**Kick-off: smart syringe pump module**

Makers of bench analysers need a compact module that doses liquids and can be bolted into their own instruments. We sell it through dealers, so one version must suit many hosts, and a dealer's workshop must be able to service it. It is a motorised syringe pump with a built-in three-port valve and its own controller. We plan 1,500 a year. It sits in the upper middle of the market: buyers pay for repeatable doses and long life, but they compare prices.

**Liquid side**
- Standard syringes of 30 mm stroke, 25 µl to 5 ml, about 60 mm long empty and 90 mm full. They have a 1/4-28 UNF fitting and a 6.35 mm plunger button, cross-drilled to pass an M4 screw.
- 7 bar. With seal drag, the largest syringe loads the plunger with 145 N.
- Plunger speed 15 mm/s; a volume step of a thousandth of the syringe or finer.
- Any two ports can be joined, so that lines can be flushed past the syringe. Port change within 0.5 s.
- Water-based reagents, dilute acids and alkalis. A valve leak must show at the front and stay out of the valve's drive.

**Host side**
- At most 50 wide, 140 high and 170 mm deep over everything, syringe excepted; under 1.8 kg.
- Front panel fixing: four M3 on 35 x 70 mm, the lower pair 10.5 mm above the underside.
- 24 V DC, 3 A available, rated 14 W. A 15-pin D connector at the rear carries supply, RS-232, RS-485 and CAN.
- The host stops the module by cutting its feed; the plunger must then stay where it is.

**Life and service**
- Indoors. One million full strokes before anything but syringe and valve wears out.
- The syringe and the valve's wetted parts are changed from the front, with the module in place. The bus address is set without opening the module.

## Design

## What the syringe asks

A 5 ml syringe of 30 mm stroke has 5000 / 30 = 167 mm² of piston. At 0.7 MPa that is 117 N, and seal drag brings it to the brief's 145 N. The syringe hangs ahead of the panel, so this force also tilts whatever guides the plunger.

## Fitting two motors into 50 mm of width

Two 42 mm steppers cannot stand side by side in 50 mm, so they go one above the other. A motor, 0.5 mm of air and 1 mm of sheet on each side make 45 mm.

| Choice | Taken | Rejected, and why |
|---|---|---|
| Plunger motor | Behind the screw, belt under the base | Under the screw: 42 (valve motor) + 30 (stroke) + 12 (nut) + 13.5 (bearings) + 48 (motor) = 145.5 mm, over 140 before any coupling |
| Guide | Size 9 ball rail, long slider | Rods with bushes 30 mm apart: 4.5 N m puts 150 N on each end, and 0.15 x 300 = 45 N of friction adds a third to the load |
| Screw | Trapezoidal, 8 x 2 | Ball screw: runs back under load, so a cut feed would need a brake |
| Valve | Rotary, lapped discs | Solenoid valves: joining any two of three ports takes three, two of them energised throughout |
| Valve drive | Stepper and planetary stage | Stepper alone: holds 0.36 N m, and the valve may ask 0.44 |

## A frame that closes the force loop

The front plate carries a base plate below and an upper support under the valve's gearbox. A rail post joins the two. Each support has a tongue between lugs on the plate and two M3 screws from behind. The seven main frame and drive pieces are aluminium, because the two motors alone take 0.62 kg of the 1.8 kg allowed.

## Plunger axis

- **Screw.** 15 mm/s on a 2 mm lead is 450 rpm. At 35% efficiency, 145 N needs 145 x 2 / (2π x 0.35) = 132 N mm.
- **Motor.** It holds 0.42 N m at 1.2 A. The driver passes 0.88 A at most, hence 0.31 N m and a stall at 340 N. We rate the axis at 175 N. About 220 N should remain at 450 rpm, still to be tested.
- **Belt.** Two 20-tooth pulleys, 66 mm apart, 1:1. The motor slides in slots to tension it.
- **Bearings.** Two angular contact bearings, back to back on a 1.5 mm ledge in the base, locate the screw. Each bears 430 / 0.38 = 1130 N along the axis. The top bearing floats.
- **Guide.** The plunger acts 31 mm ahead of the screw: 145 N x 31 mm = 4.5 N m, against 11.8 N m running. A freshly greased screw could stall at 450 N, or 14 N m, against 18.6 N m at rest.
- **Sensing.** An optical switch finds home at the top, and an encoder on the motor detects stalls.

The arm's tip has a half-round seat for the button. The thumbscrew passes through the button and is tightened with a key to 1 N m.

## Valve axis

The rotor disc has one 150° groove. Turned to 0°, 150° or 255° it joins common to in, common to out, or in to out; it can never join all three. Four disc springs press the discs together with 130 N, while 7 bar in the groove pushes back with 0.7 x 10.6 = 7 N.

At a friction of 0.4 the discs drag with 0.4 x 130 N x 5.3 mm = 0.28 N m. The rotor's O-ring adds 0.03 N m greased, or 0.16 dry. Half the motor's holding torque through 14:3 at 90% gives 0.36 / 2 x 4.67 x 0.9 = 0.75 N m.

A PTFE gasket seals the stator disc to the head. The head bears on it only with lands round the passages, 13 mm² in all, so the springs give 10 MPa there. The O-ring keeps a leak from the springs and the gearbox, and a weep hole ahead of the front plate shows it.

A slotted disc behind the motor reads the valve's position. It is driven by a rod through the hollow motor shaft, so it follows the gearbox's output.

## Making 1,500 a year

Cast frame pieces would need a tool each and would still have to be machined at every seat. We mill and turn from stock.

| Pieces | Material | Process and what it asks |
|---|---|---|
| Front plate, base plate, upper support, rail post, carriage, plunger arm, gear housing | 6061-T6, black anodised | Milled; rounded inside corners, related seats in one set-up |
| Valve seat | 6061-T6, black anodised | Turned, then drilled |
| Lead screw, thumbscrew, rotor carrier | Stainless 303 | Turned |
| Index rod | Stainless 303 | Cut from ground rod, flats ground |
| Sun, ring, planet carrier | 42CrMo4 | Turned; hobbed, broached, milled |
| Planet gears; stem bush | Phosphor bronze | Turned, gears hobbed on their bore |
| Gearbox lid; code hub | 11SMnPb30; brass | Turned |
| Home flag, code disc | Stainless 304 | Laser; one bend in the flag |
| Cover | Steel DC01, painted | Laser, folded in a U die |
| Valve head | PPSU | Turned, then milled |
| Port gasket | PTFE | Cut from sheet |
| Encoder cover | ABS | Moulded, 1° draft |
| Boards; label | FR4; PET | Etched; die-cut |

Bought: motors, rail, bearings, nut, belt, pulleys, encoder, switches, springs, seal and fasteners. The two sapphire discs are lapped to our drawing.

## Wiring that never flexes

Every lead runs between parts that stand still, so none of the five bends in use. Driver and controller boards stand inside the cover's sides, joined by a stacking header. The plunger motor's lead is tied to a post, and the three sensor leads to a standoff, which keeps them away from the home flag.

## Assembly and service

1. Build the plunger drive on the base, with rail and slider pressed against the datum edges of their grooves.
2. Build the gearbox, valve motor and upper support as a second unit.
3. Screw the plunger drive to the front plate and lower the valve drive over post and screw. The valve seat's flange sets the gearbox's height in the plate; only then are the support's screws tightened.
4. Fit the arm. Aim the head at it with a setting rod, then tighten the head.
5. Fit the boards, tie the leads and slide the cover on from behind.

In service, three screws at the front release the valve head and the discs behind it, and the syringe itself then aims the new head.

## Verdict on each target

| Target | Verdict |
|---|---|
| Syringes, 30 mm stroke | Stroke met: 30 mm, with 0.5 mm of overrun at each end. Length not shown: 7 (port) + 50.3 = 57.3 mm from the port's floor to the thumbscrew's axis when empty leaves 2.7 mm of the brief's "about 60" for the end of the button; to be checked on the syringes' drawings |
| 145 N at 15 mm/s | To be tested; 340 N calculated at stall |
| 7 bar | To be tested on the valve |
| Volume step 1/1000 | Met: a full motor step is 0.01 mm, or 1/3000. The nut's 0.05 mm of play is taken up by the controller at each reversal; dose accuracy to be tested |
| Any two ports joined | Met: one stop for each pair, at 0°, 150° and 255° |
| Port change in 0.5 s | To be tested; 150° at 600°/s is 0.25 s, plus acceleration |
| Reagents | To be tested; PPSU, PTFE and sapphire are chosen for them |
| Leak shows, stays out of drive | To be tested |
| 50 x 140 x 170 mm | Met: 45.1 x 127 x 150.1, with a button clamped and over the rear connector |
| Under 1.8 kg | Met: 1.5 kg |
| Panel fixing | Met: four M3 on 35 x 70 mm, the lower pair 10.5 mm up, but screws in the upper pair may enter 5 mm at most, as frame screws meet them from behind |
| 24 V, 14 W | To be tested; the valve motor is off at rest |
| Rear connector and buses | Connector met: DA-15. The bus circuits aren't in the model yet; they have to be designed, then tested |
| Plunger stays on a cut feed | To be tested: the lead angle is 5.2°, and the friction angle about 9° at 35% efficiency, but only about 6° when freshly greased. If it creeps, the screw needs a smaller lead or the motor a brake |
| One million strokes | Rail and screw bearings estimated at 17 million or more; nut, belt and valve gearbox to be tested |
| Front service, address | Front service met; address open. The cover has holes for its controls in the right flank, but the switches behind them have still to be drawn. Set the address before a neighbour covers it |
| Workshop service | To be tried at a dealer's: cover and belt come off with screws alone, and the boards once the sensor leads' tie is cut and the plugs are pulled, but a spare valve motor must be supplied with its sun gear glued on |
| Cost | Not costed; to be worked out for 1,500 a year before release |

Accepted weak spot:
- The head does not bear ketones or chlorinated solvents; the brief asks for neither.

Open weak spots:
- The arm's slot is unsealed, so spills down the front can enter. It needs a shield, which the model lacks.
- The motor leads have no spare length. They have to be ordered longer, and a place found for the slack.

Not accepted: a stall can break a small syringe. The smallest has 25 / 30 = 0.83 mm² of piston, which 7 bar loads with 0.6 N, while the axis stalls at 340 N. For syringes under 5 ml the host therefore has to lower the plunger motor's current. The controller must also keep to the smallest size's limit until a size is set; that isn't provided yet.

Protection from a breaking syringe is still missed. Before release the limits have to be found on blocked syringes of each size, and if the smallest still break, a clear guard must cover the syringe. Its fixing has to be worked out: the only tapped holes in the front plate's face hold the module to its host, and the guard must come off for a change of syringe with the module in place. The model doesn't have the guard.

design.py (build123d, millimetres) builds the pieces and their assembly, and ends with product, the parts list, where each made piece names the folder of its shop programs. Its other words: bodies: what moves as one, the first standing still; joins: how the copies of a body hold; joints: a tree, each at 0 in the pose drawn; couples: gears, screws, belts and cables; cables: drawn only; order: each copy with the way it comes from, and how far; show: about six seconds of the product at work; comes_out: pulls right out; planet: wheels on a carrier; yearly: how many are made in a year; spec: the ratings, loads, sizes and flows of such a product; drives: what moves each axis; tools: tool points with their payload. Part 1 of 3:

FILE: design.py
"""Syringe pump module: a 30 mm plunger drive and a three-port rotary valve, each with its stepper motor."""
import math

from build123d import *


# Envelope. x runs across the front, y back from the front face, z up from the underside.
WIDTH, DEPTH, HEIGHT = 45, 114, 127
SHEET, BEND_R = 1, 1
INNER = WIDTH / 2 - SHEET
VALVE_Z = 106
STROKE = 30
LEAD_IN, MOUTH = 0.3, 0.25  # chamfers at bores, spigots and shaft ends; at tapped holes
SLIP, BOND = 0.03, 0.02  # play of a pilot; of a seat with retaining compound
PRESS, PIN_PRESS, RING_PRESS = 0.03, 0.01, 0.01  # overlap of a press fit; of an m6 pin in its reamed hole; of a ball bearing's ring
PITCH = {2: 0.4, 2.5: 0.45, 3: 0.5, 4: 0.7}
CLEAR = {2: 2.4, 2.5: 2.9, 3: 3.4}
TAP_DRILL = {2: 1.6, 2.5: 2.05, 3: 2.5, 4: 3.3}
DRILL_POINT, REAM_STOCK, REAM_ROOM = 140, 0.2, 0.6

# Tapped holes: thread, its length and the drilled depth
MOUNT_TAP, FRAME_TAP, TOP_TAP, SIDE_TAP, COVER_TAP = (3, 6, 7.5), (3, 7, 8.5), (3, 4, 5), (3, 3, 4), (2.5, 5, 6)
BASE_BOARD_TAP, SUPPORT_BOARD_TAP, SWITCH_TAP, FLAG_TAP = (3, 5.2, 6), (3, 6.2, 7), (2, 3.8, 4.6), (2, 3.8, 4.6)
NUT_TAP, VALVE_TAP, THUMB_TAP, END_TAP = (3, 5.3, 6.1), (2.5, 6, 7.5), (4, 11.5, 18), (2.5, 4.5, 5.5)
FOOT_TAP = (3, 6.2, 7.5)
COVER_MOUTH = 0.6  # takes what stands out of the cover of a countersunk head
DOWEL_L, DOWEL_SEAT, DOWEL_SOCKET = 6, 4, 2.2

# Front plate
PLATE_T, PLATE_EDGE = 5, 1.2
EAR_Y, RIB_Y, RIB_TOP = 11.5, 15, 77
CHANNEL_X, CHANNEL_R = 19, 3.5
TAB_Z, TAB_R, TAB_ROOT_R = (12.5, 75), 4, 3
LUG_X, LUG_EDGE, LOWER_LUG_TOP = 7, 1.7, 14  # lugs that carry both supports
SLOT_W, SLOT_Z, SLOT_R, SLOT_EDGE = 11, (1.5, 58), 2, 0.2
BORE_D = 40
MOUNT_X, MOUNT_Z = 17.5, (10.5, 80.5)
TOP_HOLE_X, EDGE_HOLE_Y, SIDE_HOLE_Z = 16.5, 2.5, (7.5, 119.5)
COVER_SCREW_Y, COVER_SCREW_Z = 9, (4, 121)
EAR_X, EAR_H = 17.5, 6  # bosses for the upper cover screws

# Stepper motors, NEMA 17
MOTOR_W, MOTOR_R, STACK_R, MOTOR_HOLES, PILOT_D, PILOT_H, SHAFT_D, FRONT_CAP = 42, 5, 6, 31, 22, 2, 5, 8
VALVE_MOTOR_Y, VALVE_MOTOR_L, VALVE_STACK = 36.5, 40, 24
PLUNGER_MOTOR_L, PLUNGER_STACK = 48, 28
SEAM_PITCH, SEAM_SIZE = 2, 0.15
ROTOR_D, SHAFT_BORE, REAR_STUB, LEADS_D, MOTOR_TAP_L = 22, 2.5, 4, 2.4, 4.5

# Plunger drive: a lead screw close behind the front plate, a ball rail behind that, and a belt under the base
SCREW_Y, MOTOR_Y, CARRIAGE_Z, OVERRUN = 18, 84, 46.5, 0.5
TR_D, TR_ROOT, TR_LEAD, TR_GAP, TR_ANGLE = 8, 5.5, 2, 0.6, 30  # ISO 2904 Tr 8 x 2
JOURNAL_D, COLLAR_D, COLLAR_H, FLAT = 5, 7.4, 1.5, 0.5
SCREW_Z, SCREW_L, THREAD_Z, TOP_FLOAT = 3.5, 79, (21.5, 70.5), 0.6
END_WASHER_D, END_WASHER_T = 8, 0.8
B695_D, B695_W, B695_RING = 13, 4, 7.6
PULLEY_TEETH, PULLEY_Z, SCREW_PULLEY_H, MOTOR_PULLEY_H, PULLEY_FLANGE_D, PULLEY_FLANGE_T = 20, 3, 7, 8, 16, 0.7
PULLEY_MID = PULLEY_Z + SCREW_PULLEY_H / 2
BELT_PITCH, BELT_W, BELT_TEETH, BELT_BACK, BELT_LAND = 2, 6, 86, 0.38, 0.25  # GT2
PULLEY_R = PULLEY_TEETH * BELT_PITCH / (2 * math.pi)
SHIM_D, SHIM_T = 7, 0.5

# The screw's fixed bearings: two angular contact 719/5 of 25 degrees, back to back on a ledge in the base
# Each has C0 = 430 N, which is 1130 N along the axis. A stall of 450 N with 70 N of belt pull is P0 = 0.38 x 450 + 0.5 x 70 = 206 N, under half of C0, either way.
# At 145 N and the belt's pull, C = 1.1 kN gives 20 million strokes.
B719_D, B719_W, B719_NARROW, B719_WIDE = 13, 4, 7.4, 8.4  # the inner ring's two faces
LEDGE_D, LEDGE_T, UPPER_BEARING_Z = 11.2, 1.5, 16
LEDGE_Z = UPPER_BEARING_Z - LEDGE_T

# Miniature ball rail, size 9, with a long slider
# The plunger acts 31 ahead of the screw: 145 N tilt the slider with 4.5 N m. It bears 11.8 N m running, which is 520 km or 17 million strokes, and 18.6 N m at rest, which is 600 N.
GUIDE_W, GUIDE_H, GUIDE_WAIST, GUIDE_L, GUIDE_Z, GUIDE_PITCH, GUIDE_END, GUIDE_HOLE_D, GUIDE_SINK = 9, 6.5, 7.4, 71, 13.5, 20, 6, 3.5, 3.5
SLIDER_W, SLIDER_H, SLIDER_GAP, SLIDER_L, SLIDER_BODY, SLIDER_ACROSS, SLIDER_ALONG, SLIDER_TAP_L = 20, 10, 2, 39.9, 29.9, 15, 16, 3
SLIDER_Y, SLIDER_Z, SHOULDER = 27, 64, 1  # its mounting face and its middle; the height of the edges that square rail and slider
DATUM_ROOM = 0.2  # rail and slider lie against the right edge of their grooves, and have this room on the left
GUIDE_SEAT_X, SLIDER_SEAT_X = ((-width / 2 - DATUM_ROOM, width / 2) for width in (GUIDE_W, SLIDER_W))
GUIDE_Y = SLIDER_Y + SLIDER_H
GUIDE_HOLES = [GUIDE_Z + GUIDE_END + k * GUIDE_PITCH for k in range(4)]

# Rail post: it stands on the base, and its head lies in a window of the upper support
POST_W, POST_T, POST_TOP, POST_HEAD_Z, POST_EDGE, POST_FOOT_W, POST_FOOT_H = 22, 6, 84.5, 76, 1.2, 31, 9
POST_PLAY = 0.08  # across the window
POST_SCREW_X, POST_SCREW_Z, FOOT_SCREW_X, FOOT_PIN_X = 4.5, 81, 12.5, 6
POST_BACK_Y, FOOT_SCREW_Y = GUIDE_Y + POST_T, GUIDE_Y + POST_T / 2
WELL_Z, WELL_ROOM = 13, 0.5  # the slider dips into the base

# Base plate
BASE_TOP, DECK_Z, ROOF_Z, BEAM_Z, BASE_FOOT_Z, BOSS_TOP, BOSS_D = 16, 12.5, 11, 8, 1, 19.5, 16
BLOCK_Y, TONGUE_Y, TONGUE_R = 19.5, 7.5, 1.6
BEAM_END_Y, WIDE_Y, WIDE_X, FOOT_Y, BASE_R, BELT_WAY = 60, 63.5, 21.3, 107, 3.2, 17
BASE_SCREW_X, BASE_SCREW_Z = 12.5, 5
REAR_SCREW_X, REAR_SCREW_Z = 10, 12
SLACKEN, TIGHTEN, PILOT_SLOT = 2.5, 1, PILOT_D + 0.1  # the motor slides forward to slacken the belt, and back to tighten it

# Upper support
SUPPORT_Z, SUPPORT_X, SUPPORT_LUG_X, SUPPORT_END_Y = 77.5, 14.5, 20.8, 50
SUPPORT_NECK_X, SUPPORT_NECK_Y = 13, 24  # room for the heads of the frame screws
SUPPORT_H = VALVE_Z - MOTOR_W / 2 - SUPPORT_Z
MOTOR_RELIEF_Y, MOTOR_RELIEF = VALVE_MOTOR_Y - 0.5, 0.4  # the valve motor may be 42.3 square
B695_SEAT = 5  # deeper than the bearing and its float, so that the screw's shoulder keeps it out of the carriage's way
TOP_BEARING_Z = SUPPORT_Z + B695_SEAT - B695_W
B695_RELIEF_D, B695_RELIEF_Z = 10.6, B695_SEAT + 1  # clears the inner ring
HOUSING_SCREW_X, HOUSING_SCREW_Y, HOUSING_PIN_X, HOUSING_PIN_Y = 10.5, 16.5, 9.5, 23
CAP_BORE_D, CAP_BORE_H = 6, 3.3  # counterbore for an M3 cap screw

# Heights on the lead screw, from its lower end
HELIX_Z, TURNS, CENTRE_D = THREAD_Z[0] - 0.7, math.ceil((THREAD_Z[1] - THREAD_Z[0]) / TR_LEAD) + 1, 2
COLLAR_Z = UPPER_BEARING_Z + B719_W - SCREW_Z
TOP_JOURNAL_Z = TOP_BEARING_Z - SCREW_Z - TOP_FLOAT  # the top bearing floats
FLAT_Z = (PULLEY_MID - 2 - SCREW_Z, PULLEY_MID + 2.5 - SCREW_Z)

# Carriage and nut
CARRIAGE_H, CARRIAGE_Y, CARRIAGE_X, CARRIAGE_R = SUPPORT_Z - OVERRUN - CARRIAGE_Z, 5.5, 12, 1
SHELF_Z, WALL_Y, SCREW_WAY, SLIDER_SCREW_Y = 65, 23.5, 9, 13.5
RECESS_W, RECESS_H = BOSS_D + 1, 4.2  # passes over the fixed bearings
NUT_D, NUT_L, NUT_BODY, NUT_FLANGE_D, NUT_FLANGE_T, NUT_SCREW_X, NUT_HOLE_D = 10.2, 12, 7, 22, 3.5, 8, 3.5
NUT_BORE, NUT_SEAT = NUT_D + 0.3, NUT_BODY + 0.2  # the nut finds the screw's axis before it is tightened
NUT_CORE, NUT_ROOT, NUT_GAP = 6, 8.5, 0.65  # Tr 8 x 2, with 0.05 of axial play, which the controller takes up at each reversal
NUT_HELIX_Z, NUT_TURNS = (SCREW_Z + HELIX_Z + TR_LEAD / 2 - SHELF_Z) % TR_LEAD - 5 * TR_LEAD, 8
FLAG_T, FLAG_W, FLAG_FOOT_W, FLAG_FOOT_L, FLAG_TOP, FLAG_TIP_X = 0.8, 4, 6, 17, 69, -2.5
FLAG_SCREW_Y, FLAG_SCREW_Z, FLAG_SCREW_PITCH = 17.5, 62, 11

# Plunger arm and thumbscrew. The thumbscrew passes through the plunger's button and clamps it into the half-round seat, under the common port.
# A key in its socket tightens it to 1 N m; the button then holds over 300 N by friction.
ARM_W, ARM_H, ARM_L, ARM_Z, ARM_TOP, ARM_ROOT_R, ARM_CORNER_R = 9.5, 9, 13, 41.7, 57, 4, 1
ARM_SCREW_Z, CRADLE_D = 53, 6.4  # for the 1/4 inch button of a 30 mm syringe
ARM_BACK_Y, ARM_PIN_Z = 7, 48.5  # seat in the carriage
KNOB_D, KNOB_L, KNOB_FLUTES, FLUTE_DEPTH, NECK_D, NECK_L, KNOB_HEX, KNOB_HEX_L, KNOB_HEX_MOUTH = 9, 10, 28, 0.25, 8, 5, 4, 3.5, 0.4
THUMB_M, THUMB_L, THUMB_RELIEF_D, THUMB_RELIEF_L = 4, 13, 3, 1.5

HOUSING_L = VALVE_MOTOR_Y - EAR_Y
MODULE, SUN_TEETH, PLANET_TEETH, RING_TEETH, PLANETS, BACKLASH = 0.5, 18, 24, 66, 3, 0.05
RATIO = 1 + RING_TEETH / SUN_TEETH
ORBIT = MODULE * (SUN_TEETH + PLANET_TEETH) / 2
RING_D, RING_W, RING_BORE, GEAR_W, GEAR_PLAY, GEAR_MOUTH = 38, 6.5, 32.1, 6, 0.2, 0.2
RING_GRIP = 0.09  # x8 in H7: still tight when the housing is 50 K warmer
SUN_PILOT, SUN_MOUTH, SUN_EDGE = 4, 0.7, 0.6
LID_T, LID_BORE = 3, 11
MOTOR_SCREW_SINK = 4  # an M3 x 25 then enters the motor by 4
CHAMBER_D, CHAMBER_END, SPIGOT_D, SPIGOT_L = 32, 13, 14, 1.5
B688_BORE, B688_D, B688_W, B688_RING = 8, 16, 5, 10.6
PLANET_PIN_D, PLANET_PIN_L = 3, 8
WEB_D, WEB_T, WEB_COLLAR_D = 28, 3, 10
WEB_Z = LID_T + GEAR_W + 2 * GEAR_PLAY
CARRIER_L = CHAMBER_END + 2 * B688_W - WEB_Z
TANG_W, TANG_L, TANG_OFFSET = 3, 4, 0.8  # off the axis, so that the valve goes on one way only
INDEX_D, INDEX_L, INDEX_SEAT, INDEX_SCREW_Z = 2, 68, 7.5, 5.6
INDEX_FLAT, INDEX_FLAT_L = 0.4, 5  # flats in one plane tie the code disc to the tang

# Valve. Heights run forward from the gearbox's face; angles are seen from the front.
FLANGE_D, SEAT_NECK_D, SEAT_NECK_L = 39.7, 27, 8
SEAT_L = EAR_Y + SEAT_NECK_L
FLANGE_SCREW_R, FLANGE_SCREW_AT, FLANGE_SINK_D, FLANGE_SINK_H = 16.5, (90, 210, 330), 5.5, 2.5
SEAT_PIN_AT = (0, -FLANGE_SCREW_R)  # one dowel clocks the seat on the gearbox within 0.09 degrees, and one way only
WEEP_D, WEEP_Y, WEEP_MOUTH = 2.5, -5.5, 0.4
HEAD_D, HEAD_L, HEAD_EDGE = 28, 10, 0.5
HEAD_SCREW_R, HEAD_SCREW_AT, HEAD_PIN_R = 11, (90, 225, 315), 11.5
HEAD_SCREW_D, HEAD_PIN_D, HEAD_PIN_SINK = 2.7, 2.05, 3
STATOR_PIN_L, STATOR_PIN_DEPTH = 10, 8.2  # the discs' drag of 0.28 N m presses with 8 MPa in their seats
PORTS = {"out": 60, "in": 120, "common": 270}
PORT_D, PORT_PITCH, PORT_CORE, PORT_THREAD, PORT_DEPTH = 6.35, 25.4 / 28, 5.5, 5.5, 7  # 1/4-28 UNF, flat bottom
PORT_MOUTH, PORT_RELIEF_D = 0.2, 6.5  # an undercut from the thread to the floor lets any fitting seat
PASSAGE_D, PASSAGE_R = 1.2, 3
GROOVE_ARC = PORTS["common"] - PORTS["in"]
CAVITY_D, CAVITY_Z, HEAD_SPIGOT_L = 17, 1, 2
THROAT_D, THROAT_Z, THROAT_CONE = 17.8, 14.8, 1.2  # wider than the O-ring, which passes the weep hole untouched
LAND_D, LAND_H, LAND_BLEND = {"out": 2.3, "in": 2.3, "common": 3}, 0.3, 1.1  # the head bears on the gasket round the passages only, with 10 MPa
LAND_SINK = 0.04  # so far the lands bed into the gasket
DISC_D, DISC_T, GASKET_T, PIN_D, PIN_L, PIN_R, PIN_SEAT, PIN_SOCKET = 16, 2, 0.5, 2, 3, 6, 2, 1.3
PIN_AT = (345, 195)  # no disc fits half a turn round, and the gasket is the same from either side
STEM_D, PISTON_L, ROTOR_PIN_R = 8, 4.2, 5.5  # the rotor's pins stand inside the O-ring's groove
SEAL_ROOT_D, SEAL_W, SEAL_CORD = 14.3, 2, 1.5  # a rotary gland: the ring is stretched 2% and squeezed 9%, presses with 19 N, and leaves a third of the groove to grease
SPRINGS, SPRING_SET, SPRING_H = 4, 0.66, 0.7  # DIN 2093 C 16: 0.9 high when free, 130 N as set
THRUST_H, STEM_BUSH_D, STEM_BUSH_EDGE = 5, 10, 0.2
RADIAL_PASSAGE, AXIAL_PASSAGE = HEAD_D / 2 - PASSAGE_R + 0.4, HEAD_SPIGOT_L + HEAD_L / 2 + 0.2
STATOR_Z = SEAT_L - HEAD_SPIGOT_L + LAND_SINK - GASKET_T - DISC_T
ROTOR_Z = STATOR_Z - DISC_T
PISTON_Z = ROTOR_Z - PISTON_L
THRUST_Z = PISTON_Z - SPRINGS * SPRING_SET - THRUST_H
STEM_END = -SPIGOT_L - PISTON_Z

# Position sensing
VALVE_REAR_Y = VALVE_MOTOR_Y + VALVE_MOTOR_L
SENSOR_SLOT_Z, SENSOR_HOLE_X, SENSOR_HOLE_Y, SENSOR_EAR_T, SENSOR_H, SENSOR_TIP_R = 5, 5.5, -8.5, 2, 10, 5.3
HOME_SENSOR_Z = 66
FLAG_BLADE_Y = POST_BACK_Y + SENSOR_SLOT_Z - FLAG_SCREW_Y
CODE_D, CODE_T, CODE_SLIT, CODE_SLIT_R, CODE_PLAY = 18, 0.5, 0.8, 6, 0.1
HUB_D, HUB_L, HUB_SPIGOT_D, HUB_SPIGOT_L, HUB_FLAT, HUB_JOURNAL_L = 9.5, 5, 7.5, 4.2, 0.4, 3.4
VALVE_STOPS = (0, GROOVE_ARC, 180 + GROOVE_ARC / 2)
ENCODER_D, ENCODER_H, ENCODER_SCREW_X = 22, 10, 13.5
SEMS_L, SEMS_WASHER_D, SEMS_WASHER_T = 6, 4.5, 0.3  # M2 screws with captive washers, on the ears of PC and ABS
CAP_W, CAP_H, CAP_L, CAP_R, CAP_HOLE_D, CAP_ROOT_R, CAP_INSIDE_R = 32, 37, 23, 5, 2.2, 0.4, 0.8
CAP_WALL, CAP_DRAFT, CAP_SCREW_X, CAP_EAR_R, CAP_EAR_T, CAP_NOTCH_W, CAP_NOTCH_L = 1.5, 1, 18.5, 2.4, 1.8, 4, 19

# Circuit boards, drawn in the pump's y and z
BOARD_T, CONTROLLER_X, DRIVER_X = 1.6, 16.5, -17.5  # inner faces
BOARD_REAR, BOARD_TOP, BOARD_NECK_Y = 112.5, 126.5, 82
BOARD_FRONT, BOARD_LEG_Y, BOARD_BOTTOM, BOARD_BAND_Z = 27, 60, 8, (64.5, 84)
BOARD_ON_BASE, BOARD_ON_SUPPORT, STANDOFFS = (54.5, 12), (46, 80.5), ((108, 68.5), (108, 116.5))
BOARD_HOLES = (BOARD_ON_BASE, BOARD_ON_SUPPORT, *STANDOFFS)
LINK_AT, LINK_COLUMNS, LINK_PITCH, LINK_SOCKET_H = (46, 25.1), 7, 2.54, 8.5
PH_PITCH, PH_H, PLUG_TOP = 2, 6, 8  # JST PH
MOTOR_SOCKETS = {"valve": (56, 77), "plunger": (55, 44.5)}
SENSOR_SOCKETS = {"home": (58.5, 79), "valve": (73, 79), "encoder": (65, 71)}
SENSOR_WAYS = {"home": 3, "valve": 3, "encoder": 4}
DSUB_Z, DSUB_AXIS, DSUB_HOLES, DSUB_PITCH, DSUB_ROWS, DSUB_PEG = 92.5, 6.3, 33.3, 2.77, (10.94, 8.1), 9.52  # DA-15, IEC 60807
JACK_D, JACK_PITCH, JACK_L = 2.85, 25.4 / 40, 5  # 4-40 UNC
STANDOFF_AF, STANDOFF_TAP_L = 5.5, 8

# Leads and their ties, behind the home flag's path
SENSOR_LEAD_D, TIE_W, TIE_T, TIE_CROWN, TIE_HEAD = 1.8, 2.5, 1, 2, (5, 3.6, 4.7)
TIE_POST_AT, TIE_POST_L, MOTOR_TIE_Z = (2.2, 57), 40, 52  # a standoff on the base, beside the plunger motor's lead
SENSOR_TIE_X, SENSOR_BUNDLE_H = 6.5, 3.4  # three leads on the lower standoff between the boards

# Cover
NOTCH_Y, NOTCH_Z, NOTCH_R, NOTCH_EDGE = (37, 71.3), 89, 3, 3.4
WINDOW_Y, WINDOW_Z, WINDOW_R = (63.7, 99.2), (24, 61), 3
SWITCH_Y, DIAL_Z, DIAL_HOLE_D, BUTTON_Z, BUTTON_HOLE_D = 53.6, (25.4, 56), 8.4, (34.2, 45), 4.4
LAMP_AT, LAMP_HOLE_D = (27.4, 68.4), 5
SIDE_MOUNT_Y, SIDE_MOUNT_D, SEAM = 17.5, 3.2, 0.2
REAR_HOLE_X, REAR_HOLE_Z = 12, (46, 123.5)
SINK_HOLE_D, SINK_D = 3.3, 4.6
COVER_SCREW_L, COVER_SCREW_CONE = 5, (SINK_D - 2.5) / 2
LABEL_AT, LABEL_SIZE, LABEL_R, LABEL_T = (92.7, 102), (30, 40), 2.5, 0.1

UP = (Align.CENTER, Align.CENTER, Align.MIN)
DOWN = (Align.CENTER, Align.CENTER, Align.MAX)
SIDES = (-1, 1)
MOTOR_CORNERS = [(a * MOTOR_HOLES / 2, b * MOTOR_HOLES / 2) for a in SIDES for b in SIDES]


def polar(radius, angle):
    return radius * math.cos(math.radians(angle)), radius * math.sin(math.radians(angle))


def facing(point, way, x_dir=None):
    """A place at point whose z points along way."""
    return Plane(point, x_dir or ((0, 1, 0) if abs(way[0]) > 0.5 else (1, 0, 0)), way).location


def turned(profile):
    """A solid of revolution about z through (radius, z) points."""
    with BuildPart() as solid:
        with BuildSketch(Plane.XZ):
            Polygon(*profile, align=None)
        revolve(axis=Axis.Z)
    return solid.part


def drill_point(d):
    return d / 2 / math.tan(math.radians(DRILL_POINT / 2))


def drilled(d, depth, mouth=MOUTH):
    """What a drill takes away, from z = 0 down."""
    return turned([(0, 0), (d / 2 + mouth, 0), *([(d / 2, -mouth)] if mouth else []), (d / 2, -depth), (0, -depth - drill_point(d))])


def stepped(d, length, core, depth, mouth):
    """A hole of diameter d, tapped or reamed over length in a drilled hole of diameter core."""
    return turned([(0, 0), (d / 2 + mouth, 0), *([(d / 2, -mouth)] if mouth else []), (d / 2, -length), (core / 2, -length), (core / 2, -depth), (0, -depth - drill_point(core))])


def tapped(m, length, depth, mouth=MOUTH):
    return stepped(m, length, TAP_DRILL[m], depth, mouth)


def reamed(d, length):
    return stepped(d, length, round(d - REAM_STOCK, 1), length + REAM_ROOM, LEAD_IN)


def ring(bore, outside, height, edge=0.0):
    r, big = bore / 2, outside / 2
    if not edge:
        return turned([(r, 0), (big, 0), (big, height), (r, height)])
    return turned([(r + edge, 0), (big - edge, 0), (big, edge), (big, height - edge), (big - edge, height), (r + edge, height), (r, height - edge), (r, edge)])


def rounded_polygon(corners):
    """A sketch through (x, y, radius) corners."""
    with BuildSketch() as outline:
        Polygon(*[c[:2] for c in corners], align=None)
        for x, y, radius in corners:
            if radius:
                fillet(outline.vertices().sort_by_distance((x, y, 0))[0], radius)
    face = outline.sketch.face()
    return Sketch([face if face.normal_at().Z > 0 else -face])


def mirrored(corners):
    """The right half of an outline, completed by its left half."""
    return [*corners, *[(-x, y, r) for x, y, r in reversed(corners)]]


# ---------------------------------------------------------------- frame
def tab_corners(gap=0.0):
    """The edge along which the front plate's flank meets the cover, in y and z, from the bottom up."""
    low, high = TAB_Z[0] - gap, TAB_Z[1] + gap
    return [(PLATE_T + gap, low, TAB_ROOT_R - gap), (RIB_Y + gap, low, TAB_R + gap), (RIB_Y + gap, high, TAB_R + gap), (PLATE_T + gap, high, TAB_ROOT_R - gap)]


def rebate_outline():
    return rounded_polygon([(PLATE_T, -5, 0), *tab_corners(), (PLATE_T, HEIGHT + 5, 0), (RIB_Y + 8, HEIGHT + 5, 0), (RIB_Y + 8, -5, 0)])


def channel_outline():
    """The room behind the front plate, between its ribs and round its four lugs, in x and z."""
    low, high, flank = COVER_SCREW_Z[1] - EAR_H / 2, COVER_SCREW_Z[1] + EAR_H / 2, CHANNEL_X - EAR_X
    return rounded_polygon(mirrored([
        (LUG_X, -5, 0), (LUG_X, LOWER_LUG_TOP, 1), (CHANNEL_X, LOWER_LUG_TOP, CHANNEL_R), (CHANNEL_X, SUPPORT_Z, CHANNEL_R), (LUG_X, SUPPORT_Z, 1),
        (LUG_X, VALVE_Z - MOTOR_W / 2, 1), (CHANNEL_X, VALVE_Z - MOTOR_W / 2, CHANNEL_R),
        (CHANNEL_X, low - flank, BASE_R), (EAR_X, low, 1), (EAR_X, high, 1), (CHANNEL_X, high + flank, BASE_R), (CHANNEL_X, HEIGHT + 5, 0)]))


def slot_outline():
    with BuildSketch() as slot:
        with Locations((0, sum(SLOT_Z) / 2)):
            RectangleRounded(SLOT_W, SLOT_Z[1] - SLOT_Z[0], SLOT_R)
    return slot.sketch


def make_front_plate():
    with BuildPart() as plate:
        Box(WIDTH, RIB_Y, HEIGHT, align=(Align.CENTER, Align.MIN, Align.MIN))
        chamfer(plate.faces().sort_by(Axis.Y)[0].edges(), PLATE_EDGE)
        with BuildSketch(Plane.XZ.offset(-EAR_Y)):  # the ribs stand above the lugs and end under the gearbox
            add(rounded_polygon(mirrored([(CHANNEL_X, -5, 0), (CHANNEL_X, RIB_TOP, 0), (WIDTH, RIB_TOP, 0), (WIDTH, HEIGHT + 5, 0)])))
        extrude(amount=-RIB_Y, mode=Mode.SUBTRACT)
        with BuildSketch(Plane.XZ.offset(-PLATE_T)):
            add(channel_outline())
        extrude(amount=-RIB_Y, mode=Mode.SUBTRACT)
        with BuildSketch(Plane.XY.offset(-1)):  # lead-in for the supports' tongues
            Polygon((-LUG_X, EAR_Y - LUG_EDGE), (LUG_X, EAR_Y - LUG_EDGE), (LUG_X + LUG_EDGE, EAR_Y), (-LUG_X - LUG_EDGE, EAR_Y), align=None)
        extrude(amount=VALVE_Z, mode=Mode.SUBTRACT)
        with BuildSketch(Plane.YZ.offset(INNER), Plane.YZ.offset(-WIDTH / 2)):  # the cover lies flush in the flanks
            add(rebate_outline())
        extrude(amount=SHEET, mode=Mode.SUBTRACT)
        with BuildSketch(Plane.XZ):
            with Locations((0, VALVE_Z)):
                Circle(BORE_D / 2)
            add(slot_outline())
        extrude(amount=-RIB_Y, mode=Mode.SUBTRACT)
        chamfer(plate.faces().sort_by(Axis.Y)[0].inner_wires().sort_by(Axis.Z)[0].edges(), SLOT_EDGE)
        with Locations(facing((0, 0, VALVE_Z), (0, -1, 0))):  # lead-in for the valve's flange
            Cone(BORE_D / 2, BORE_D / 2 + LEAD_IN, LEAD_IN, align=DOWN, mode=Mode.SUBTRACT)
        for s in SIDES:
            with Locations(facing((s * MOUNT_X, 0, MOUNT_Z[0]), (0, -1, 0))):
                add(tapped(*MOUNT_TAP), mode=Mode.SUBTRACT)
            with Locations(facing((s * MOUNT_X, 0, MOUNT_Z[1]), (0, -1, 0))):  # the upper support's screws enter these from behind
                add(drilled(3, EAR_Y + 1), mode=Mode.SUBTRACT)
            with Locations(facing((s * BASE_SCREW_X, EAR_Y, BASE_SCREW_Z), (0, 1, 0))):
                add(tapped(*FRAME_TAP), mode=Mode.SUBTRACT)
            with Locations((s * TOP_HOLE_X, EDGE_HOLE_Y, HEIGHT)):
                add(tapped(*TOP_TAP), mode=Mode.SUBTRACT)
            with Locations(*[facing((s * WIDTH / 2, EDGE_HOLE_Y, z), (s, 0, 0)) for z in SIDE_HOLE_Z]):
                add(tapped(*SIDE_TAP), mode=Mode.SUBTRACT)
            with Locations(*[facing((s * INNER, COVER_SCREW_Y, z), (s, 0, 0)) for z in COVER_SCREW_Z]):
                add(tapped(*COVER_TAP, COVER_MOUTH), mode=Mode.SUBTRACT)
    return plate.part


def tongue_corners(s):
    half = s * (LUG_X - SLIP / 2)
    return [(half, TONGUE_Y, 1), (half, EAR_Y, TONGUE_R)]


def base_outline():
    right = [*tongue_corners(1), (CONTROLLER_X, EAR_Y, 1), (CONTROLLER_X, WIDE_Y, BASE_R), (WIDE_X, WIDE_Y, 0.5), (WIDE_X, DEPTH - SHEET, BASE_R)]
    left = [*tongue_corners(-1), (DRIVER_X, EAR_Y, 1), (DRIVER_X, WIDE_Y, BASE_R), (-WIDE_X, WIDE_Y, 0.5), (-WIDE_X, DEPTH - SHEET, BASE_R)]
    return rounded_polygon([*right, *reversed(left)])


def belt_way_outline():
    """The room under the deck for belt, pulleys and the motor's screws."""
    half = BELT_WAY / 2
    with BuildSketch() as way:
        add(rounded_polygon(mirrored([(half, SCREW_Y, 0), (half, BEAM_END_Y, 2), (WIDTH, BEAM_END_Y, 0), (WIDTH, FOOT_Y, 0)])))
        with Locations((0, SCREW_Y)):
            Circle(half)
    return way.sketch


def motor_bay_outline():
    """The deeper part of that room, under the motor."""
    return rounded_polygon(mirrored([(WIDTH, BEAM_END_Y, 0), (WIDTH, FOOT_Y, 0)]))


def bearing_seats_profile():
    """From above and from below to the ledge; z = 0 is the deck."""
    seat, ledge, e = (B719_D - RING_PRESS) / 2, LEDGE_D / 2, LEAD_IN
    profile = [(0, ROOF_Z), (seat + e, ROOF_Z), (seat, ROOF_Z + e), (seat, LEDGE_Z), (ledge, LEDGE_Z), (ledge, UPPER_BEARING_Z), (seat, UPPER_BEARING_Z), (seat, BOSS_TOP - e), (seat + e, BOSS_TOP), (0, BOSS_TOP)]
    return [(r, z - BASE_TOP) for r, z in profile]


def slider_way_outline(rear):
    """The opening that slider and rail pass through, back to this depth."""
    return rounded_polygon(mirrored([(POST_W / 2, SLIDER_Y - WELL_ROOM, TONGUE_R), (POST_W / 2, rear, TONGUE_R)]))


def motor_slot(width):
    """About the place of a motor screw or of the pilot, with the belt as drawn."""
    with BuildSketch() as slot:
        with Locations((0, (TIGHTEN - SLACKEN) / 2)):
            SlotCenterToCenter(TIGHTEN + SLACKEN, width, rotation=90)
    return slot.sketch


def make_base_plate():
    """In the pump's x and y; z = 0 is the deck that the motor stands on."""
    with BuildPart() as base:
        with BuildSketch():
            add(base_outline())
        extrude(amount=BASE_FOOT_Z - BASE_TOP)
        with Locations((0, BLOCK_Y, BEAM_Z - BASE_TOP)):
            Box(WIDTH, DEPTH, BEAM_Z, align=(Align.CENTER, Align.MIN, Align.MAX), mode=Mode.SUBTRACT)
        with BuildSketch(Plane.XY.offset(ROOF_Z - BASE_TOP)):
            add(belt_way_outline())
        extrude(amount=-ROOF_Z, mode=Mode.SUBTRACT)
        with BuildSketch(Plane.XY.offset(DECK_Z - BASE_TOP)):
            add(motor_bay_outline())
        extrude(amount=-DECK_Z, mode=Mode.SUBTRACT)
        with BuildSketch():
            add(slider_way_outline(GUIDE_Y + WELL_ROOM))
        extrude(amount=WELL_Z - BASE_TOP, mode=Mode.SUBTRACT)
        with Locations((0, SCREW_Y)):
            Cylinder(BOSS_D / 2, BOSS_TOP - BASE_TOP, align=UP)
            add(turned(bearing_seats_profile()), mode=Mode.SUBTRACT)
        with Locations(TIE_POST_AT):
            Hole(CLEAR[3] / 2)
        with BuildSketch():
            with Locations((0, MOTOR_Y)):
                add(motor_slot(PILOT_SLOT))
            with Locations(*[(x, MOTOR_Y + y) for x, y in MOTOR_CORNERS]):
                add(motor_slot(CLEAR[3]))
        extrude(amount=DECK_Z - BASE_TOP, mode=Mode.SUBTRACT)
        for s, flank in zip(SIDES, (DRIVER_X, CONTROLLER_X)):
            with Locations((s * FOOT_PIN_X, FOOT_SCREW_Y)):  # blind, as the belt runs under the post's dowels
                add(reamed(PIN_D + SLIP, DOWEL_SOCKET), mode=Mode.SUBTRACT)
            with Locations(facing((s * FOOT_SCREW_X, FOOT_SCREW_Y, BEAM_Z - BASE_TOP), (0, 0, -1))):
                CounterBoreHole(CLEAR[3] / 2, CAP_BORE_D / 2, CAP_BORE_H)
            with Locations(facing((s * BASE_SCREW_X, EAR_Y, BASE_SCREW_Z - BASE_TOP), (0, -1, 0))):
                add(drilled(CLEAR[3], BLOCK_Y - EAR_Y, 0), mode=Mode.SUBTRACT)
            with Locations(facing((flank, BOARD_ON_BASE[0], BOARD_ON_BASE[1] - BASE_TOP), (s, 0, 0))):
                add(tapped(*BASE_BOARD_TAP), mode=Mode.SUBTRACT)
            with Locations(facing((s * REAR_SCREW_X, DEPTH - SHEET, REAR_SCREW_Z - BASE_TOP), (0, 1, 0))):
                add(tapped(*COVER_TAP, COVER_MOUTH), mode=Mode.SUBTRACT)
    return base.part


def post_outline():
    """In the pump's x and z."""
    half, foot = (POST_W - POST_PLAY) / 2, POST_FOOT_W / 2
    return rounded_polygon(mirrored([(foot, BASE_TOP, 0), (foot, BASE_TOP + POST_FOOT_H, 0), (half, BASE_TOP + POST_FOOT_H + foot - half, BASE_R), (half, POST_TOP, 1.5)]))


def guide_seat_outline():
    """The groove whose right edge squares the rail; it opens out across the post's head."""
    left, right = GUIDE_SEAT_X
    return rounded_polygon([(right, 0, 0), (right, POST_HEAD_Z, 0), *mirrored([(POST_FOOT_W, POST_HEAD_Z, 0), (POST_FOOT_W, HEIGHT, 0)]), (left, POST_HEAD_Z, 0), (left, 0, 0)])


def make_rail_post():
    """In the pump's x and z; y = 0 is the rail's seat."""
    behind, below = (0, 1, 0), (0, 0, -1)
    with BuildPart() as post:
        with BuildSketch(Plane.XZ.offset(SHOULDER)):
            add(post_outline())
        extrude(amount=-SHOULDER - POST_T)
        chamfer(post.faces().sort_by(Axis.Y)[-1].edges().filter_by_position(Axis.Z, BASE_TOP + 1, POST_TOP), POST_EDGE)
        with BuildSketch(Plane.XZ):
            add(guide_seat_outline())
        extrude(amount=SHOULDER, mode=Mode.SUBTRACT)
        with Locations(*[facing((0, 0, z), (0, -1, 0)) for z in GUIDE_HOLES]):
            add(drilled(3, POST_T), mode=Mode.SUBTRACT)
        for s in SIDES:
            with Locations(facing((s * POST_SCREW_X, POST_T, POST_SCREW_Z), behind)):
                add(drilled(3, POST_T), mode=Mode.SUBTRACT)
            with Locations(facing((s * SENSOR_HOLE_X, POST_T, HOME_SENSOR_Z - SENSOR_HOLE_Y), behind)):
                add(tapped(*SWITCH_TAP), mode=Mode.SUBTRACT)
            with Locations(facing((s * FOOT_SCREW_X, POST_T / 2, BASE_TOP), below)):
                add(tapped(*FOOT_TAP), mode=Mode.SUBTRACT)
            with Locations(facing((s * FOOT_PIN_X, POST_T / 2, BASE_TOP), below)):
                add(reamed(PIN_D, DOWEL_SEAT), mode=Mode.SUBTRACT)
    return post.part


def support_outline():
    flare = SUPPORT_X - SUPPORT_NECK_X
    return rounded_polygon(mirrored([*tongue_corners(1), (SUPPORT_LUG_X, EAR_Y, 0.5), (SUPPORT_LUG_X, BLOCK_Y, 0.5), (SUPPORT_NECK_X, BLOCK_Y, TONGUE_R),
                                     (SUPPORT_NECK_X, SUPPORT_NECK_Y, TONGUE_R), (SUPPORT_X, SUPPORT_NECK_Y + flare, 1), (SUPPORT_X, SUPPORT_END_Y, 0.5)]))


def make_upper_support():
    """In the pump's x and y; z = 0 is its underside."""
    below = (0, 0, -1)
    with BuildPart() as support:
        with BuildSketch():
            add(support_outline())
            add(slider_way_outline(POST_BACK_Y), mode=Mode.SUBTRACT)
        extrude(amount=SUPPORT_H)
        chamfer(support.faces().sort_by(Axis.Z)[0].inner_wires()[0].edges(), LEAD_IN)
        with Locations((0, MOTOR_RELIEF_Y, SUPPORT_H)):
            Box(WIDTH, DEPTH, MOTOR_RELIEF, align=(Align.CENTER, Align.MIN, Align.MAX), mode=Mode.SUBTRACT)
        with Locations(facing((0, SCREW_Y, 0), below)):
            r, relief = (B695_D - RING_PRESS) / 2, B695_RELIEF_D / 2
            add(turned([(0, 0), (r + LEAD_IN, 0), (r, -LEAD_IN), (r, -B695_SEAT), (relief, -B695_SEAT), (relief, -B695_RELIEF_Z), (0, -B695_RELIEF_Z)]), mode=Mode.SUBTRACT)
        for s in SIDES:
            with Locations((s * HOUSING_PIN_X, HOUSING_PIN_Y, SUPPORT_H)):
                add(reamed(PIN_D, DOWEL_SEAT), mode=Mode.SUBTRACT)
            with Locations(facing((s * HOUSING_SCREW_X, HOUSING_SCREW_Y, 0), below)):
                CounterBoreHole(CLEAR[3] / 2, CAP_BORE_D / 2, CAP_BORE_H)
            with Locations(facing((s * MOUNT_X, EAR_Y, MOUNT_Z[1] - SUPPORT_Z), (0, -1, 0))):
                add(drilled(CLEAR[3], BLOCK_Y - EAR_Y, 0), mode=Mode.SUBTRACT)
            with Locations(facing((s * SUPPORT_X, BOARD_ON_SUPPORT[0], BOARD_ON_SUPPORT[1] - SUPPORT_Z), (s, 0, 0))):
                add(tapped(*SUPPORT_BOARD_TAP), mode=Mode.SUBTRACT)
            with Locations(facing((s * POST_SCREW_X, SUPPORT_END_Y, POST_SCREW_Z - SUPPORT_Z), (0, 1, 0))):
                add(drilled(CLEAR[3], SUPPORT_END_Y - POST_BACK_Y, 0), mode=Mode.SUBTRACT)
    return support.part


def window_corners():
    (front, rear), (low, high) = WINDOW_Y, WINDOW_Z
    return [(y, z, WINDOW_R) for y, z in ((front, low), (rear, low), (rear, high), (front, high))]


def cover_side_holes(switches):
    holes = [((SIDE_MOUNT_Y, z), SIDE_MOUNT_D) for z in SIDE_HOLE_Z] + [((COVER_SCREW_Y, z), SINK_HOLE_D) for z in COVER_SCREW_Z]
    controls = [((SWITCH_Y, z), DIAL_HOLE_D) for z in DIAL_Z] + [((SWITCH_Y, z), BUTTON_HOLE_D) for z in BUTTON_Z] + [(LAMP_AT, LAMP_HOLE_D)]
    return holes + controls if switches else holes


def cover_side_outline(switches):
    """One side of the cover, in y and z, up to the bend."""
    front, rear, edge = *NOTCH_Y, NOTCH_EDGE
    bend = DEPTH - SHEET - BEND_R
    with BuildSketch() as side:
        add(rounded_polygon([
            (PLATE_T + SEAM, 0, 0), *tab_corners(SEAM), (PLATE_T + SEAM, HEIGHT, 0),
            (front - edge, HEIGHT, 1), (front, HEIGHT - edge, 1), (front, NOTCH_Z, NOTCH_R), (rear, NOTCH_Z, NOTCH_R), (rear, HEIGHT - edge, 1), (rear + edge, HEIGHT, 1),
            (bend, HEIGHT, 0), (bend, 0, 0)]))
        add(rounded_polygon(window_corners()), mode=Mode.SUBTRACT)
        for at, d in cover_side_holes(switches):
            with Locations(at):
                Circle(d / 2, mode=Mode.SUBTRACT)
    return side.sketch


def dsub_outline(gap):
    """The D of a size A shell, long side along y."""
    long, wide, lean = 13.2 + gap, 4.6 + gap, math.tan(math.radians(10))
    return rounded_polygon([(wide, -long - 0.2, 2.6 + gap), (wide, long + 0.2, 2.6 + gap), (-wide, long + 0.2 - 2 * wide * lean, 2.6 + gap), (-wide, -long - 0.2 + 2 * wide * lean, 2.6 + gap)])


def cover_back_outline():
    """The back of the cover, in x and z, between the bends."""
    with BuildSketch() as back:
        Rectangle(2 * (INNER - BEND_R), HEIGHT, align=(Align.CENTER, Align.MIN))
        with Locations(*[(REAR_HOLE_X, z) for z in REAR_HOLE_Z]):
            Circle(SIDE_MOUNT_D / 2, mode=Mode.SUBTRACT)
        with Locations(*[(s * REAR_SCREW_X, REAR_SCREW_Z) for s in SIDES]):
            Circle(SINK_HOLE_D / 2, mode=Mode.SUBTRACT)
        with Locations((DRIVER_X + DSUB_AXIS, DSUB_Z)):
            add(dsub_outline(0.5), mode=Mode.SUBTRACT)
            with GridLocations(0, DSUB_HOLES, 1, 2):
                Circle(SIDE_MOUNT_D / 2, mode=Mode.SUBTRACT)
    return back.sketch


def cover_screw_places():
    return [facing((s * WIDTH / 2, COVER_SCREW_Y, z), (s, 0, 0)) for s in SIDES for z in COVER_SCREW_Z] + [facing((s * REAR_SCREW_X, DEPTH, REAR_SCREW_Z), (0, 1, 0)) for s in SIDES]


def make_cover():
    with BuildPart() as cover:
        with BuildSketch(Plane.YZ.offset(INNER)):
            add(cover_side_outline(switches=True))
        with BuildSketch(Plane.YZ.offset(-WIDTH / 2)):
            add(cover_side_outline(switches=False))
        with BuildSketch(Plane.XZ.offset(-DEPTH)):
            add(cover_back_outline())
        extrude(amount=SHEET)
        with BuildSketch():  # the two bends
            for s in SIDES:
                with BuildSketch(mode=Mode.PRIVATE) as quarter:
                    Circle(BEND_R + SHEET)
                    Circle(BEND_R, mode=Mode.SUBTRACT)
                    Rectangle(WIDTH, WIDTH, align=(Align.MIN if s > 0 else Align.MAX, Align.MIN), mode=Mode.INTERSECT)
                with Locations((s * (INNER - BEND_R), DEPTH - SHEET - BEND_R)):
                    add(quarter.sketch)
        extrude(amount=HEIGHT)
        with Locations(*cover_screw_places()):
            Cone(SINK_HOLE_D / 2, SINK_D / 2, (SINK_D - SINK_HOLE_D) / 2, align=DOWN, mode=Mode.SUBTRACT)
    return cover.part


def make_rating_label():
    with BuildPart() as label:
        with BuildSketch():
            RectangleRounded(*LABEL_SIZE, LABEL_R)
        extrude(amount=LABEL_T)
    return label.part


# ---------------------------------------------------------------- plunger drive
def carriage_outline():
    return rounded_polygon(mirrored([(CARRIAGE_X, CARRIAGE_Y, CARRIAGE_R), (CARRIAGE_X, SLIDER_Y + SHOULDER, CARRIAGE_R)]))


def recess_outline():
    """Under the carriage, open to the back."""
    with BuildSketch() as recess:
        with Locations((0, SCREW_Y)):
            Circle(RECESS_W / 2)
            Rectangle(RECESS_W, DEPTH, align=(Align.CENTER, Align.MIN))
    return recess.sketch


def slider_screws(row):
    """The lower (-1) or upper (1) pair, in the carriage's x and z."""
    return [(s * SLIDER_ACROSS / 2, SLIDER_Z + row * SLIDER_ALONG / 2 - CARRIAGE_Z) for s in SIDES]


def make_carriage():
    """In the pump's x and y; z = 0 is its underside."""
    shelf, ahead = SHELF_Z - CARRIAGE_Z, (0, -1, 0)
    with BuildPart() as carriage:
        with BuildSketch():
            add(carriage_outline())
        extrude(amount=CARRIAGE_H)
        with Locations((0, WALL_Y, shelf)):  # the nut's shelf
            Box(WIDTH, WALL_Y, CARRIAGE_H, align=(Align.CENTER, Align.MAX, Align.MIN), mode=Mode.SUBTRACT)
        with BuildSketch():
            add(recess_outline())
        extrude(amount=RECESS_H, mode=Mode.SUBTRACT)
        with Locations((0, ARM_BACK_Y)):  # groove that squares the arm
            Box(ARM_W + SLIP, CARRIAGE_Y, CARRIAGE_H, align=(Align.CENTER, Align.MAX, Align.MIN), mode=Mode.SUBTRACT)
        with Locations((SLIDER_SEAT_X[1], SLIDER_Y)):  # groove whose right edge squares the carriage on the slider
            Box(SLIDER_W + DATUM_ROOM, SHOULDER, CARRIAGE_H, align=(Align.MAX, Align.MIN, Align.MIN), mode=Mode.SUBTRACT)
        with Locations((0, SCREW_Y, shelf)):
            CounterBoreHole(SCREW_WAY / 2, NUT_BORE / 2, NUT_SEAT)
        with Locations(*[(s * NUT_SCREW_X, SCREW_Y, shelf) for s in SIDES]):
            add(tapped(*NUT_TAP), mode=Mode.SUBTRACT)
        with Locations(*[facing((x, CARRIAGE_Y, z), ahead) for x, z in slider_screws(-1)]):
            CounterBoreHole(CLEAR[3] / 2, CAP_BORE_D / 2, SLIDER_SCREW_Y - CARRIAGE_Y)
        with Locations(*[facing((x, WALL_Y, z), ahead) for x, z in slider_screws(1)]):
            Hole(CLEAR[3] / 2)
        with Locations(*[facing((CARRIAGE_X, FLAG_SCREW_Y + s * FLAG_SCREW_PITCH / 2, FLAG_SCREW_Z - CARRIAGE_Z), (1, 0, 0)) for s in SIDES]):
            add(tapped(*FLAG_TAP), mode=Mode.SUBTRACT)
        with Locations(facing((0, ARM_BACK_Y, ARM_SCREW_Z - CARRIAGE_Z), ahead)):
            add(drilled(3, SCREW_Y - ARM_BACK_Y), mode=Mode.SUBTRACT)
        with Locations(facing((0, ARM_BACK_Y, ARM_PIN_Z - CARRIAGE_Z), ahead)):  # its step shuts the arm's dowel in
            add(reamed(PIN_D + SLIP, DOWEL_SOCKET), mode=Mode.SUBTRACT)
    return carriage.part


def arm_outline(top):
    """The arm seen from the front, up to this height."""
    return rounded_polygon(mirrored([(ARM_W / 2, -ARM_H / 2, ARM_CORNER_R), (ARM_W / 2, top, ARM_CORNER_R)]))

def make_plunger_arm():
    """Origin: the thumbscrew's axis, in the plane of the pump's front."""
    with BuildPart() as arm:
        with BuildSketch(Plane.XZ.offset(ARM_L)):
            add(arm_outline(ARM_TOP - ARM_Z))
        extrude(amount=-ARM_L - ARM_BACK_Y)
        with BuildSketch(Plane.YZ):
            add(rounded_polygon([(0, ARM_H / 2, ARM_ROOT_R), (0, ARM_TOP, 0), (-2 * ARM_L, ARM_TOP, 0), (-2 * ARM_L, ARM_H / 2, 0)]))
        extrude(amount=ARM_W, both=True, mode=Mode.SUBTRACT)
        chamfer(arm.faces().sort_by(Axis.Y)[0].edges(), LEAD_IN)
        with Locations((0, -ARM_L)):
            Cylinder(CRADLE_D / 2, 2 * ARM_H, mode=Mode.SUBTRACT)
        with Locations(facing((0, -ARM_L, 0), (0, -1, 0))):
            add(drilled(THUMB_M + 2 * MOUTH, CRADLE_D / 2, 0), mode=Mode.SUBTRACT)
        with Locations(facing((0, CRADLE_D / 2 - ARM_L, 0), (0, -1, 0))):
            add(tapped(*THUMB_TAP, 0), mode=Mode.SUBTRACT)
        with Locations(facing((0, 0, ARM_SCREW_Z - ARM_Z), (0, -1, 0))):
            CounterBoreHole(CLEAR[3] / 2, CAP_BORE_D / 2, CAP_BORE_H)
        with Locations(facing((0, ARM_BACK_Y, ARM_PIN_Z - ARM_Z), (0, 1, 0))):
            add(reamed(PIN_D, DOWEL_SEAT), mode=Mode.SUBTRACT)
    return arm.part


def thumbscrew_profile():
    top, m, relief = NECK_L + KNOB_L, THUMB_M / 2, THUMB_RELIEF_D / 2
    return [(0, top), (KNOB_D / 2 - 0.5, top), (KNOB_D / 2, top - 0.5), (KNOB_D / 2, NECK_L + 0.5), (NECK_D / 2, NECK_L), (NECK_D / 2, 0),
            (relief, 0), (relief, -THUMB_RELIEF_L), (m, -THUMB_RELIEF_L), (m, 0.5 - THUMB_L), (m - 0.5, -THUMB_L), (0, -THUMB_L)]


def make_thumbscrew():
    """Origin: the middle of the shoulder that clamps the plunger's button."""
    top = NECK_L + KNOB_L
    with BuildPart() as screw:
        add(turned(thumbscrew_profile()))
        with BuildSketch(Plane.XY.offset(NECK_L)):  # straight knurl
            with PolarLocations(KNOB_D / 2, KNOB_FLUTES):
                Polygon((-FLUTE_DEPTH, 0), (0.1, -FLUTE_DEPTH - 0.1), (0.1, FLUTE_DEPTH + 0.1), align=None)
        extrude(amount=KNOB_L, mode=Mode.SUBTRACT)
        with BuildSketch(Plane.XY.offset(top)):
            RegularPolygon(KNOB_HEX / 2, 6, major_radius=False)
        extrude(amount=-KNOB_HEX_L, mode=Mode.SUBTRACT)
        with Locations((0, 0, top)):  # the socket's mouth, and chip room under it
            add(drilled(KNOB_HEX, KNOB_HEX_L + 1, KNOB_HEX_MOUTH), mode=Mode.SUBTRACT)
    return screw.part


def lead_screw_profile():
    j, root, (start, end) = JOURNAL_D / 2, TR_ROOT / 2 - 0.05, THREAD_Z
    flank = TR_D / 2 - root
    return [(0, 0), (j - LEAD_IN, 0), (j, LEAD_IN), (j, COLLAR_Z),
            (COLLAR_D / 2, COLLAR_Z), (COLLAR_D / 2, COLLAR_Z + COLLAR_H), (root, COLLAR_Z + COLLAR_H), (root, start), (TR_D / 2, start),
            (TR_D / 2, end - flank), (root, end), (root, TOP_JOURNAL_Z), (j - 0.01, TOP_JOURNAL_Z), (j - 0.01, SCREW_L - LEAD_IN), (j - 0.01 - LEAD_IN, SCREW_L), (0, SCREW_L)]


def thread_turn(root, crest, gap):
    """One turn of a trapezoidal thread's groove, which is gap wide at the root diameter."""
    out = crest / 2 + math.copysign(0.2, crest - root)
    mouth = gap / 2 + abs(out - root / 2) * math.tan(math.radians(TR_ANGLE / 2))
    with BuildPart() as turn:
        with BuildSketch(Plane.XZ):
            Polygon((root / 2, -gap / 2), (out, -mouth), (out, mouth), (root / 2, gap / 2), align=None)
        sweep(path=Edge.make_helix(TR_LEAD, TR_LEAD, TR_D / 2), is_frenet=True)
    return turn.part


def make_lead_screw():
    """Origin: its lower end."""
    turn = thread_turn(TR_ROOT, TR_D, TR_GAP)
    with BuildPart() as screw:
        add(turned(lead_screw_profile()))
        for k in range(TURNS):
            with Locations((0, 0, HELIX_Z + k * TR_LEAD)):
                add(turn, mode=Mode.SUBTRACT)
        with Locations((0, JOURNAL_D / 2 - FLAT, FLAT_Z[0])):  # flat for the pulley's set screw
            Box(JOURNAL_D, JOURNAL_D, FLAT_Z[1] - FLAT_Z[0], align=(Align.CENTER, Align.MIN, Align.MIN), mode=Mode.SUBTRACT)
        with Locations(facing((0, 0, 0), (0, 0, -1))):  # for the screw that clamps pulley and bearings against the collar
            add(tapped(*END_TAP), mode=Mode.SUBTRACT)
        with Locations((0, 0, SCREW_L)):  # centre hole
            Cone(0, CENTRE_D / 2, CENTRE_D / 2 / math.tan(math.radians(30)), align=DOWN, mode=Mode.SUBTRACT)
    return screw.part


def flag_outline(length):
    """The flag's foot and leg, in y and z about the middle of its screws, to this far behind them."""
    foot, low, top = FLAG_FOOT_L / 2, -FLAG_FOOT_W / 2, FLAG_TOP - FLAG_SCREW_Z
    with BuildSketch() as flag:
        add(rounded_polygon([(-foot, low, 1), (foot, low, 1), (foot + FLAG_FOOT_W, top - FLAG_W, 1), (length, top - FLAG_W, 0), (length, top, 0),
                             (foot, top, 1), (foot - FLAG_W, -low, 1), (-foot, -low, 1)]))
        with GridLocations(FLAG_SCREW_PITCH, 0, 2, 1):
            Circle(CLEAR[2] / 2, mode=Mode.SUBTRACT)
    return flag.sketch


def make_home_flag():
    """It reaches round the rail post. Origin: between its screws, on the face that lies against the carriage."""
    inside, outside, tip = FLAG_BLADE_Y - FLAG_T / 2, FLAG_BLADE_Y + FLAG_T / 2, FLAG_TIP_X - CARRIAGE_X
    with BuildPart() as flag:
        with BuildSketch(Plane.YZ):
            add(flag_outline(inside - 2 * BEND_R))
        extrude(amount=FLAG_T)
        with BuildSketch(Plane.XY.offset(FLAG_TOP - FLAG_SCREW_Z)):
            add(rounded_polygon([(FLAG_T, inside - 2 * BEND_R, 0), (FLAG_T, outside, BEND_R + FLAG_T), (tip, outside, 0), (tip, inside, 0), (0, inside, BEND_R), (0, inside - 2 * BEND_R, 0)]))
        extrude(amount=-FLAG_W)
    return flag.part


# ---------------------------------------------------------------- valve gearbox
def involute_outline(teeth, root, tip, thicker, first=0.0):
    """Involute teeth of 20 degrees between two radii; the middle of one lies at the angle first."""
    pitch, pressure = MODULE * teeth / 2, math.radians(20)
    base = pitch * math.cos(pressure)
    unrolled = lambda r: math.tan(a := math.acos(min(base / r, 1))) - a
    half = lambda r: math.degrees((math.pi * MODULE / 2 + thicker) / (2 * pitch) + unrolled(pitch) - unrolled(r))
    start = max(root, base)
    radii = [start + (tip - start) * f for f in (0, 0.12, 0.35, 0.65, 1)]
    edges = []
    for k in range(teeth):
        at = first + k * 360 / teeth
        rising, falling = [polar(r, at - half(r)) for r in radii], [polar(r, at + half(r)) for r in reversed(radii)]
        foot, heel, following = polar(root, at - half(root)), polar(root, at + half(root)), polar(root, at + 360 / teeth - half(root))
        edges += [Edge.make_line(foot, rising[0])] if root < base else []
        edges += [Edge.make_spline([Vector(p) for p in rising]), Edge.make_three_point_arc(rising[-1], polar(tip, at), falling[0]), Edge.make_spline([Vector(p) for p in falling])]
        edges += [Edge.make_line(falling[-1], heel)] if root < base else []
        edges += [Edge.make_three_point_arc(heel, polar(root, at + 180 / teeth), following)]
    return Face(Wire(edges))


def spur_gear(teeth, bore, mouth):
    pitch = MODULE * teeth / 2
    with BuildPart() as gear:
        with BuildSketch():
            add(involute_outline(teeth, pitch - 1.25 * MODULE, pitch + MODULE, -BACKLASH))
        extrude(amount=GEAR_W)
        with Locations((0, 0, GEAR_W)):
            add(drilled(bore, GEAR_W, mouth), mode=Mode.SUBTRACT)
    return gear.part


def d_bore_outline(d, flat):
    """Fits a shaft with a flat toward +y."""
    with BuildSketch() as bore:
        Circle(d / 2)
        with Locations((0, d / 2 - flat)):
            Rectangle(d, d, align=(Align.CENTER, Align.MIN), mode=Mode.SUBTRACT)
    return bore.sketch


def sun_bore_outline():
    return d_bore_outline(SHAFT_D + SLIP, FLAT)


def make_sun_gear():
    with BuildPart() as gear:
        add(spur_gear(SUN_TEETH, SUN_PILOT, SUN_MOUTH))
        tip = MODULE * (SUN_TEETH / 2 + 1)  # chamfered tips find their way between the planets
        add(turned([(tip - SUN_EDGE, GEAR_W), (tip + SUN_EDGE, GEAR_W - 2 * SUN_EDGE), (tip + SUN_EDGE, GEAR_W)]), mode=Mode.SUBTRACT)
        with BuildSketch():
            add(sun_bore_outline())
        extrude(amount=GEAR_W, mode=Mode.SUBTRACT)
    return gear.part


def make_planet_gear():
    return spur_gear(PLANET_TEETH, PLANET_PIN_D + SLIP, GEAR_MOUTH)


def ring_gear_outline():
    """The room inside the ring: its tooth spaces."""
    return involute_outline(RING_TEETH, RING_BORE / 2, MODULE * (RING_TEETH / 2 + 1.25), BACKLASH, 180 / RING_TEETH)


def make_ring_gear():
    with BuildPart() as gear:
        Cylinder((RING_D + RING_GRIP) / 2, RING_W, align=UP)
        chamfer(gear.edges().filter_by(GeomType.CIRCLE), LEAD_IN)
        with BuildSketch():
            add(ring_gear_outline())
        extrude(amount=RING_W, mode=Mode.SUBTRACT)
    return gear.part


def housing_bore_profile():
    """From the motor's side: ring seat, room for the carrier, bearing seat, and the valve's pilot."""
    seat, bearing, shoulder = LID_T + RING_W, (B688_D - RING_PRESS) / 2, CHAMBER_END + 2 * B688_W
    return [(RING_D / 2 + LEAD_IN, 0), (RING_D / 2, LEAD_IN), (RING_D / 2, seat), (CHAMBER_D / 2, seat), (CHAMBER_D / 2, CHAMBER_END),
            (bearing + LEAD_IN, CHAMBER_END), (bearing, CHAMBER_END + LEAD_IN), (bearing, shoulder), (SPIGOT_D / 2, shoulder), (SPIGOT_D / 2, HOUSING_L)]
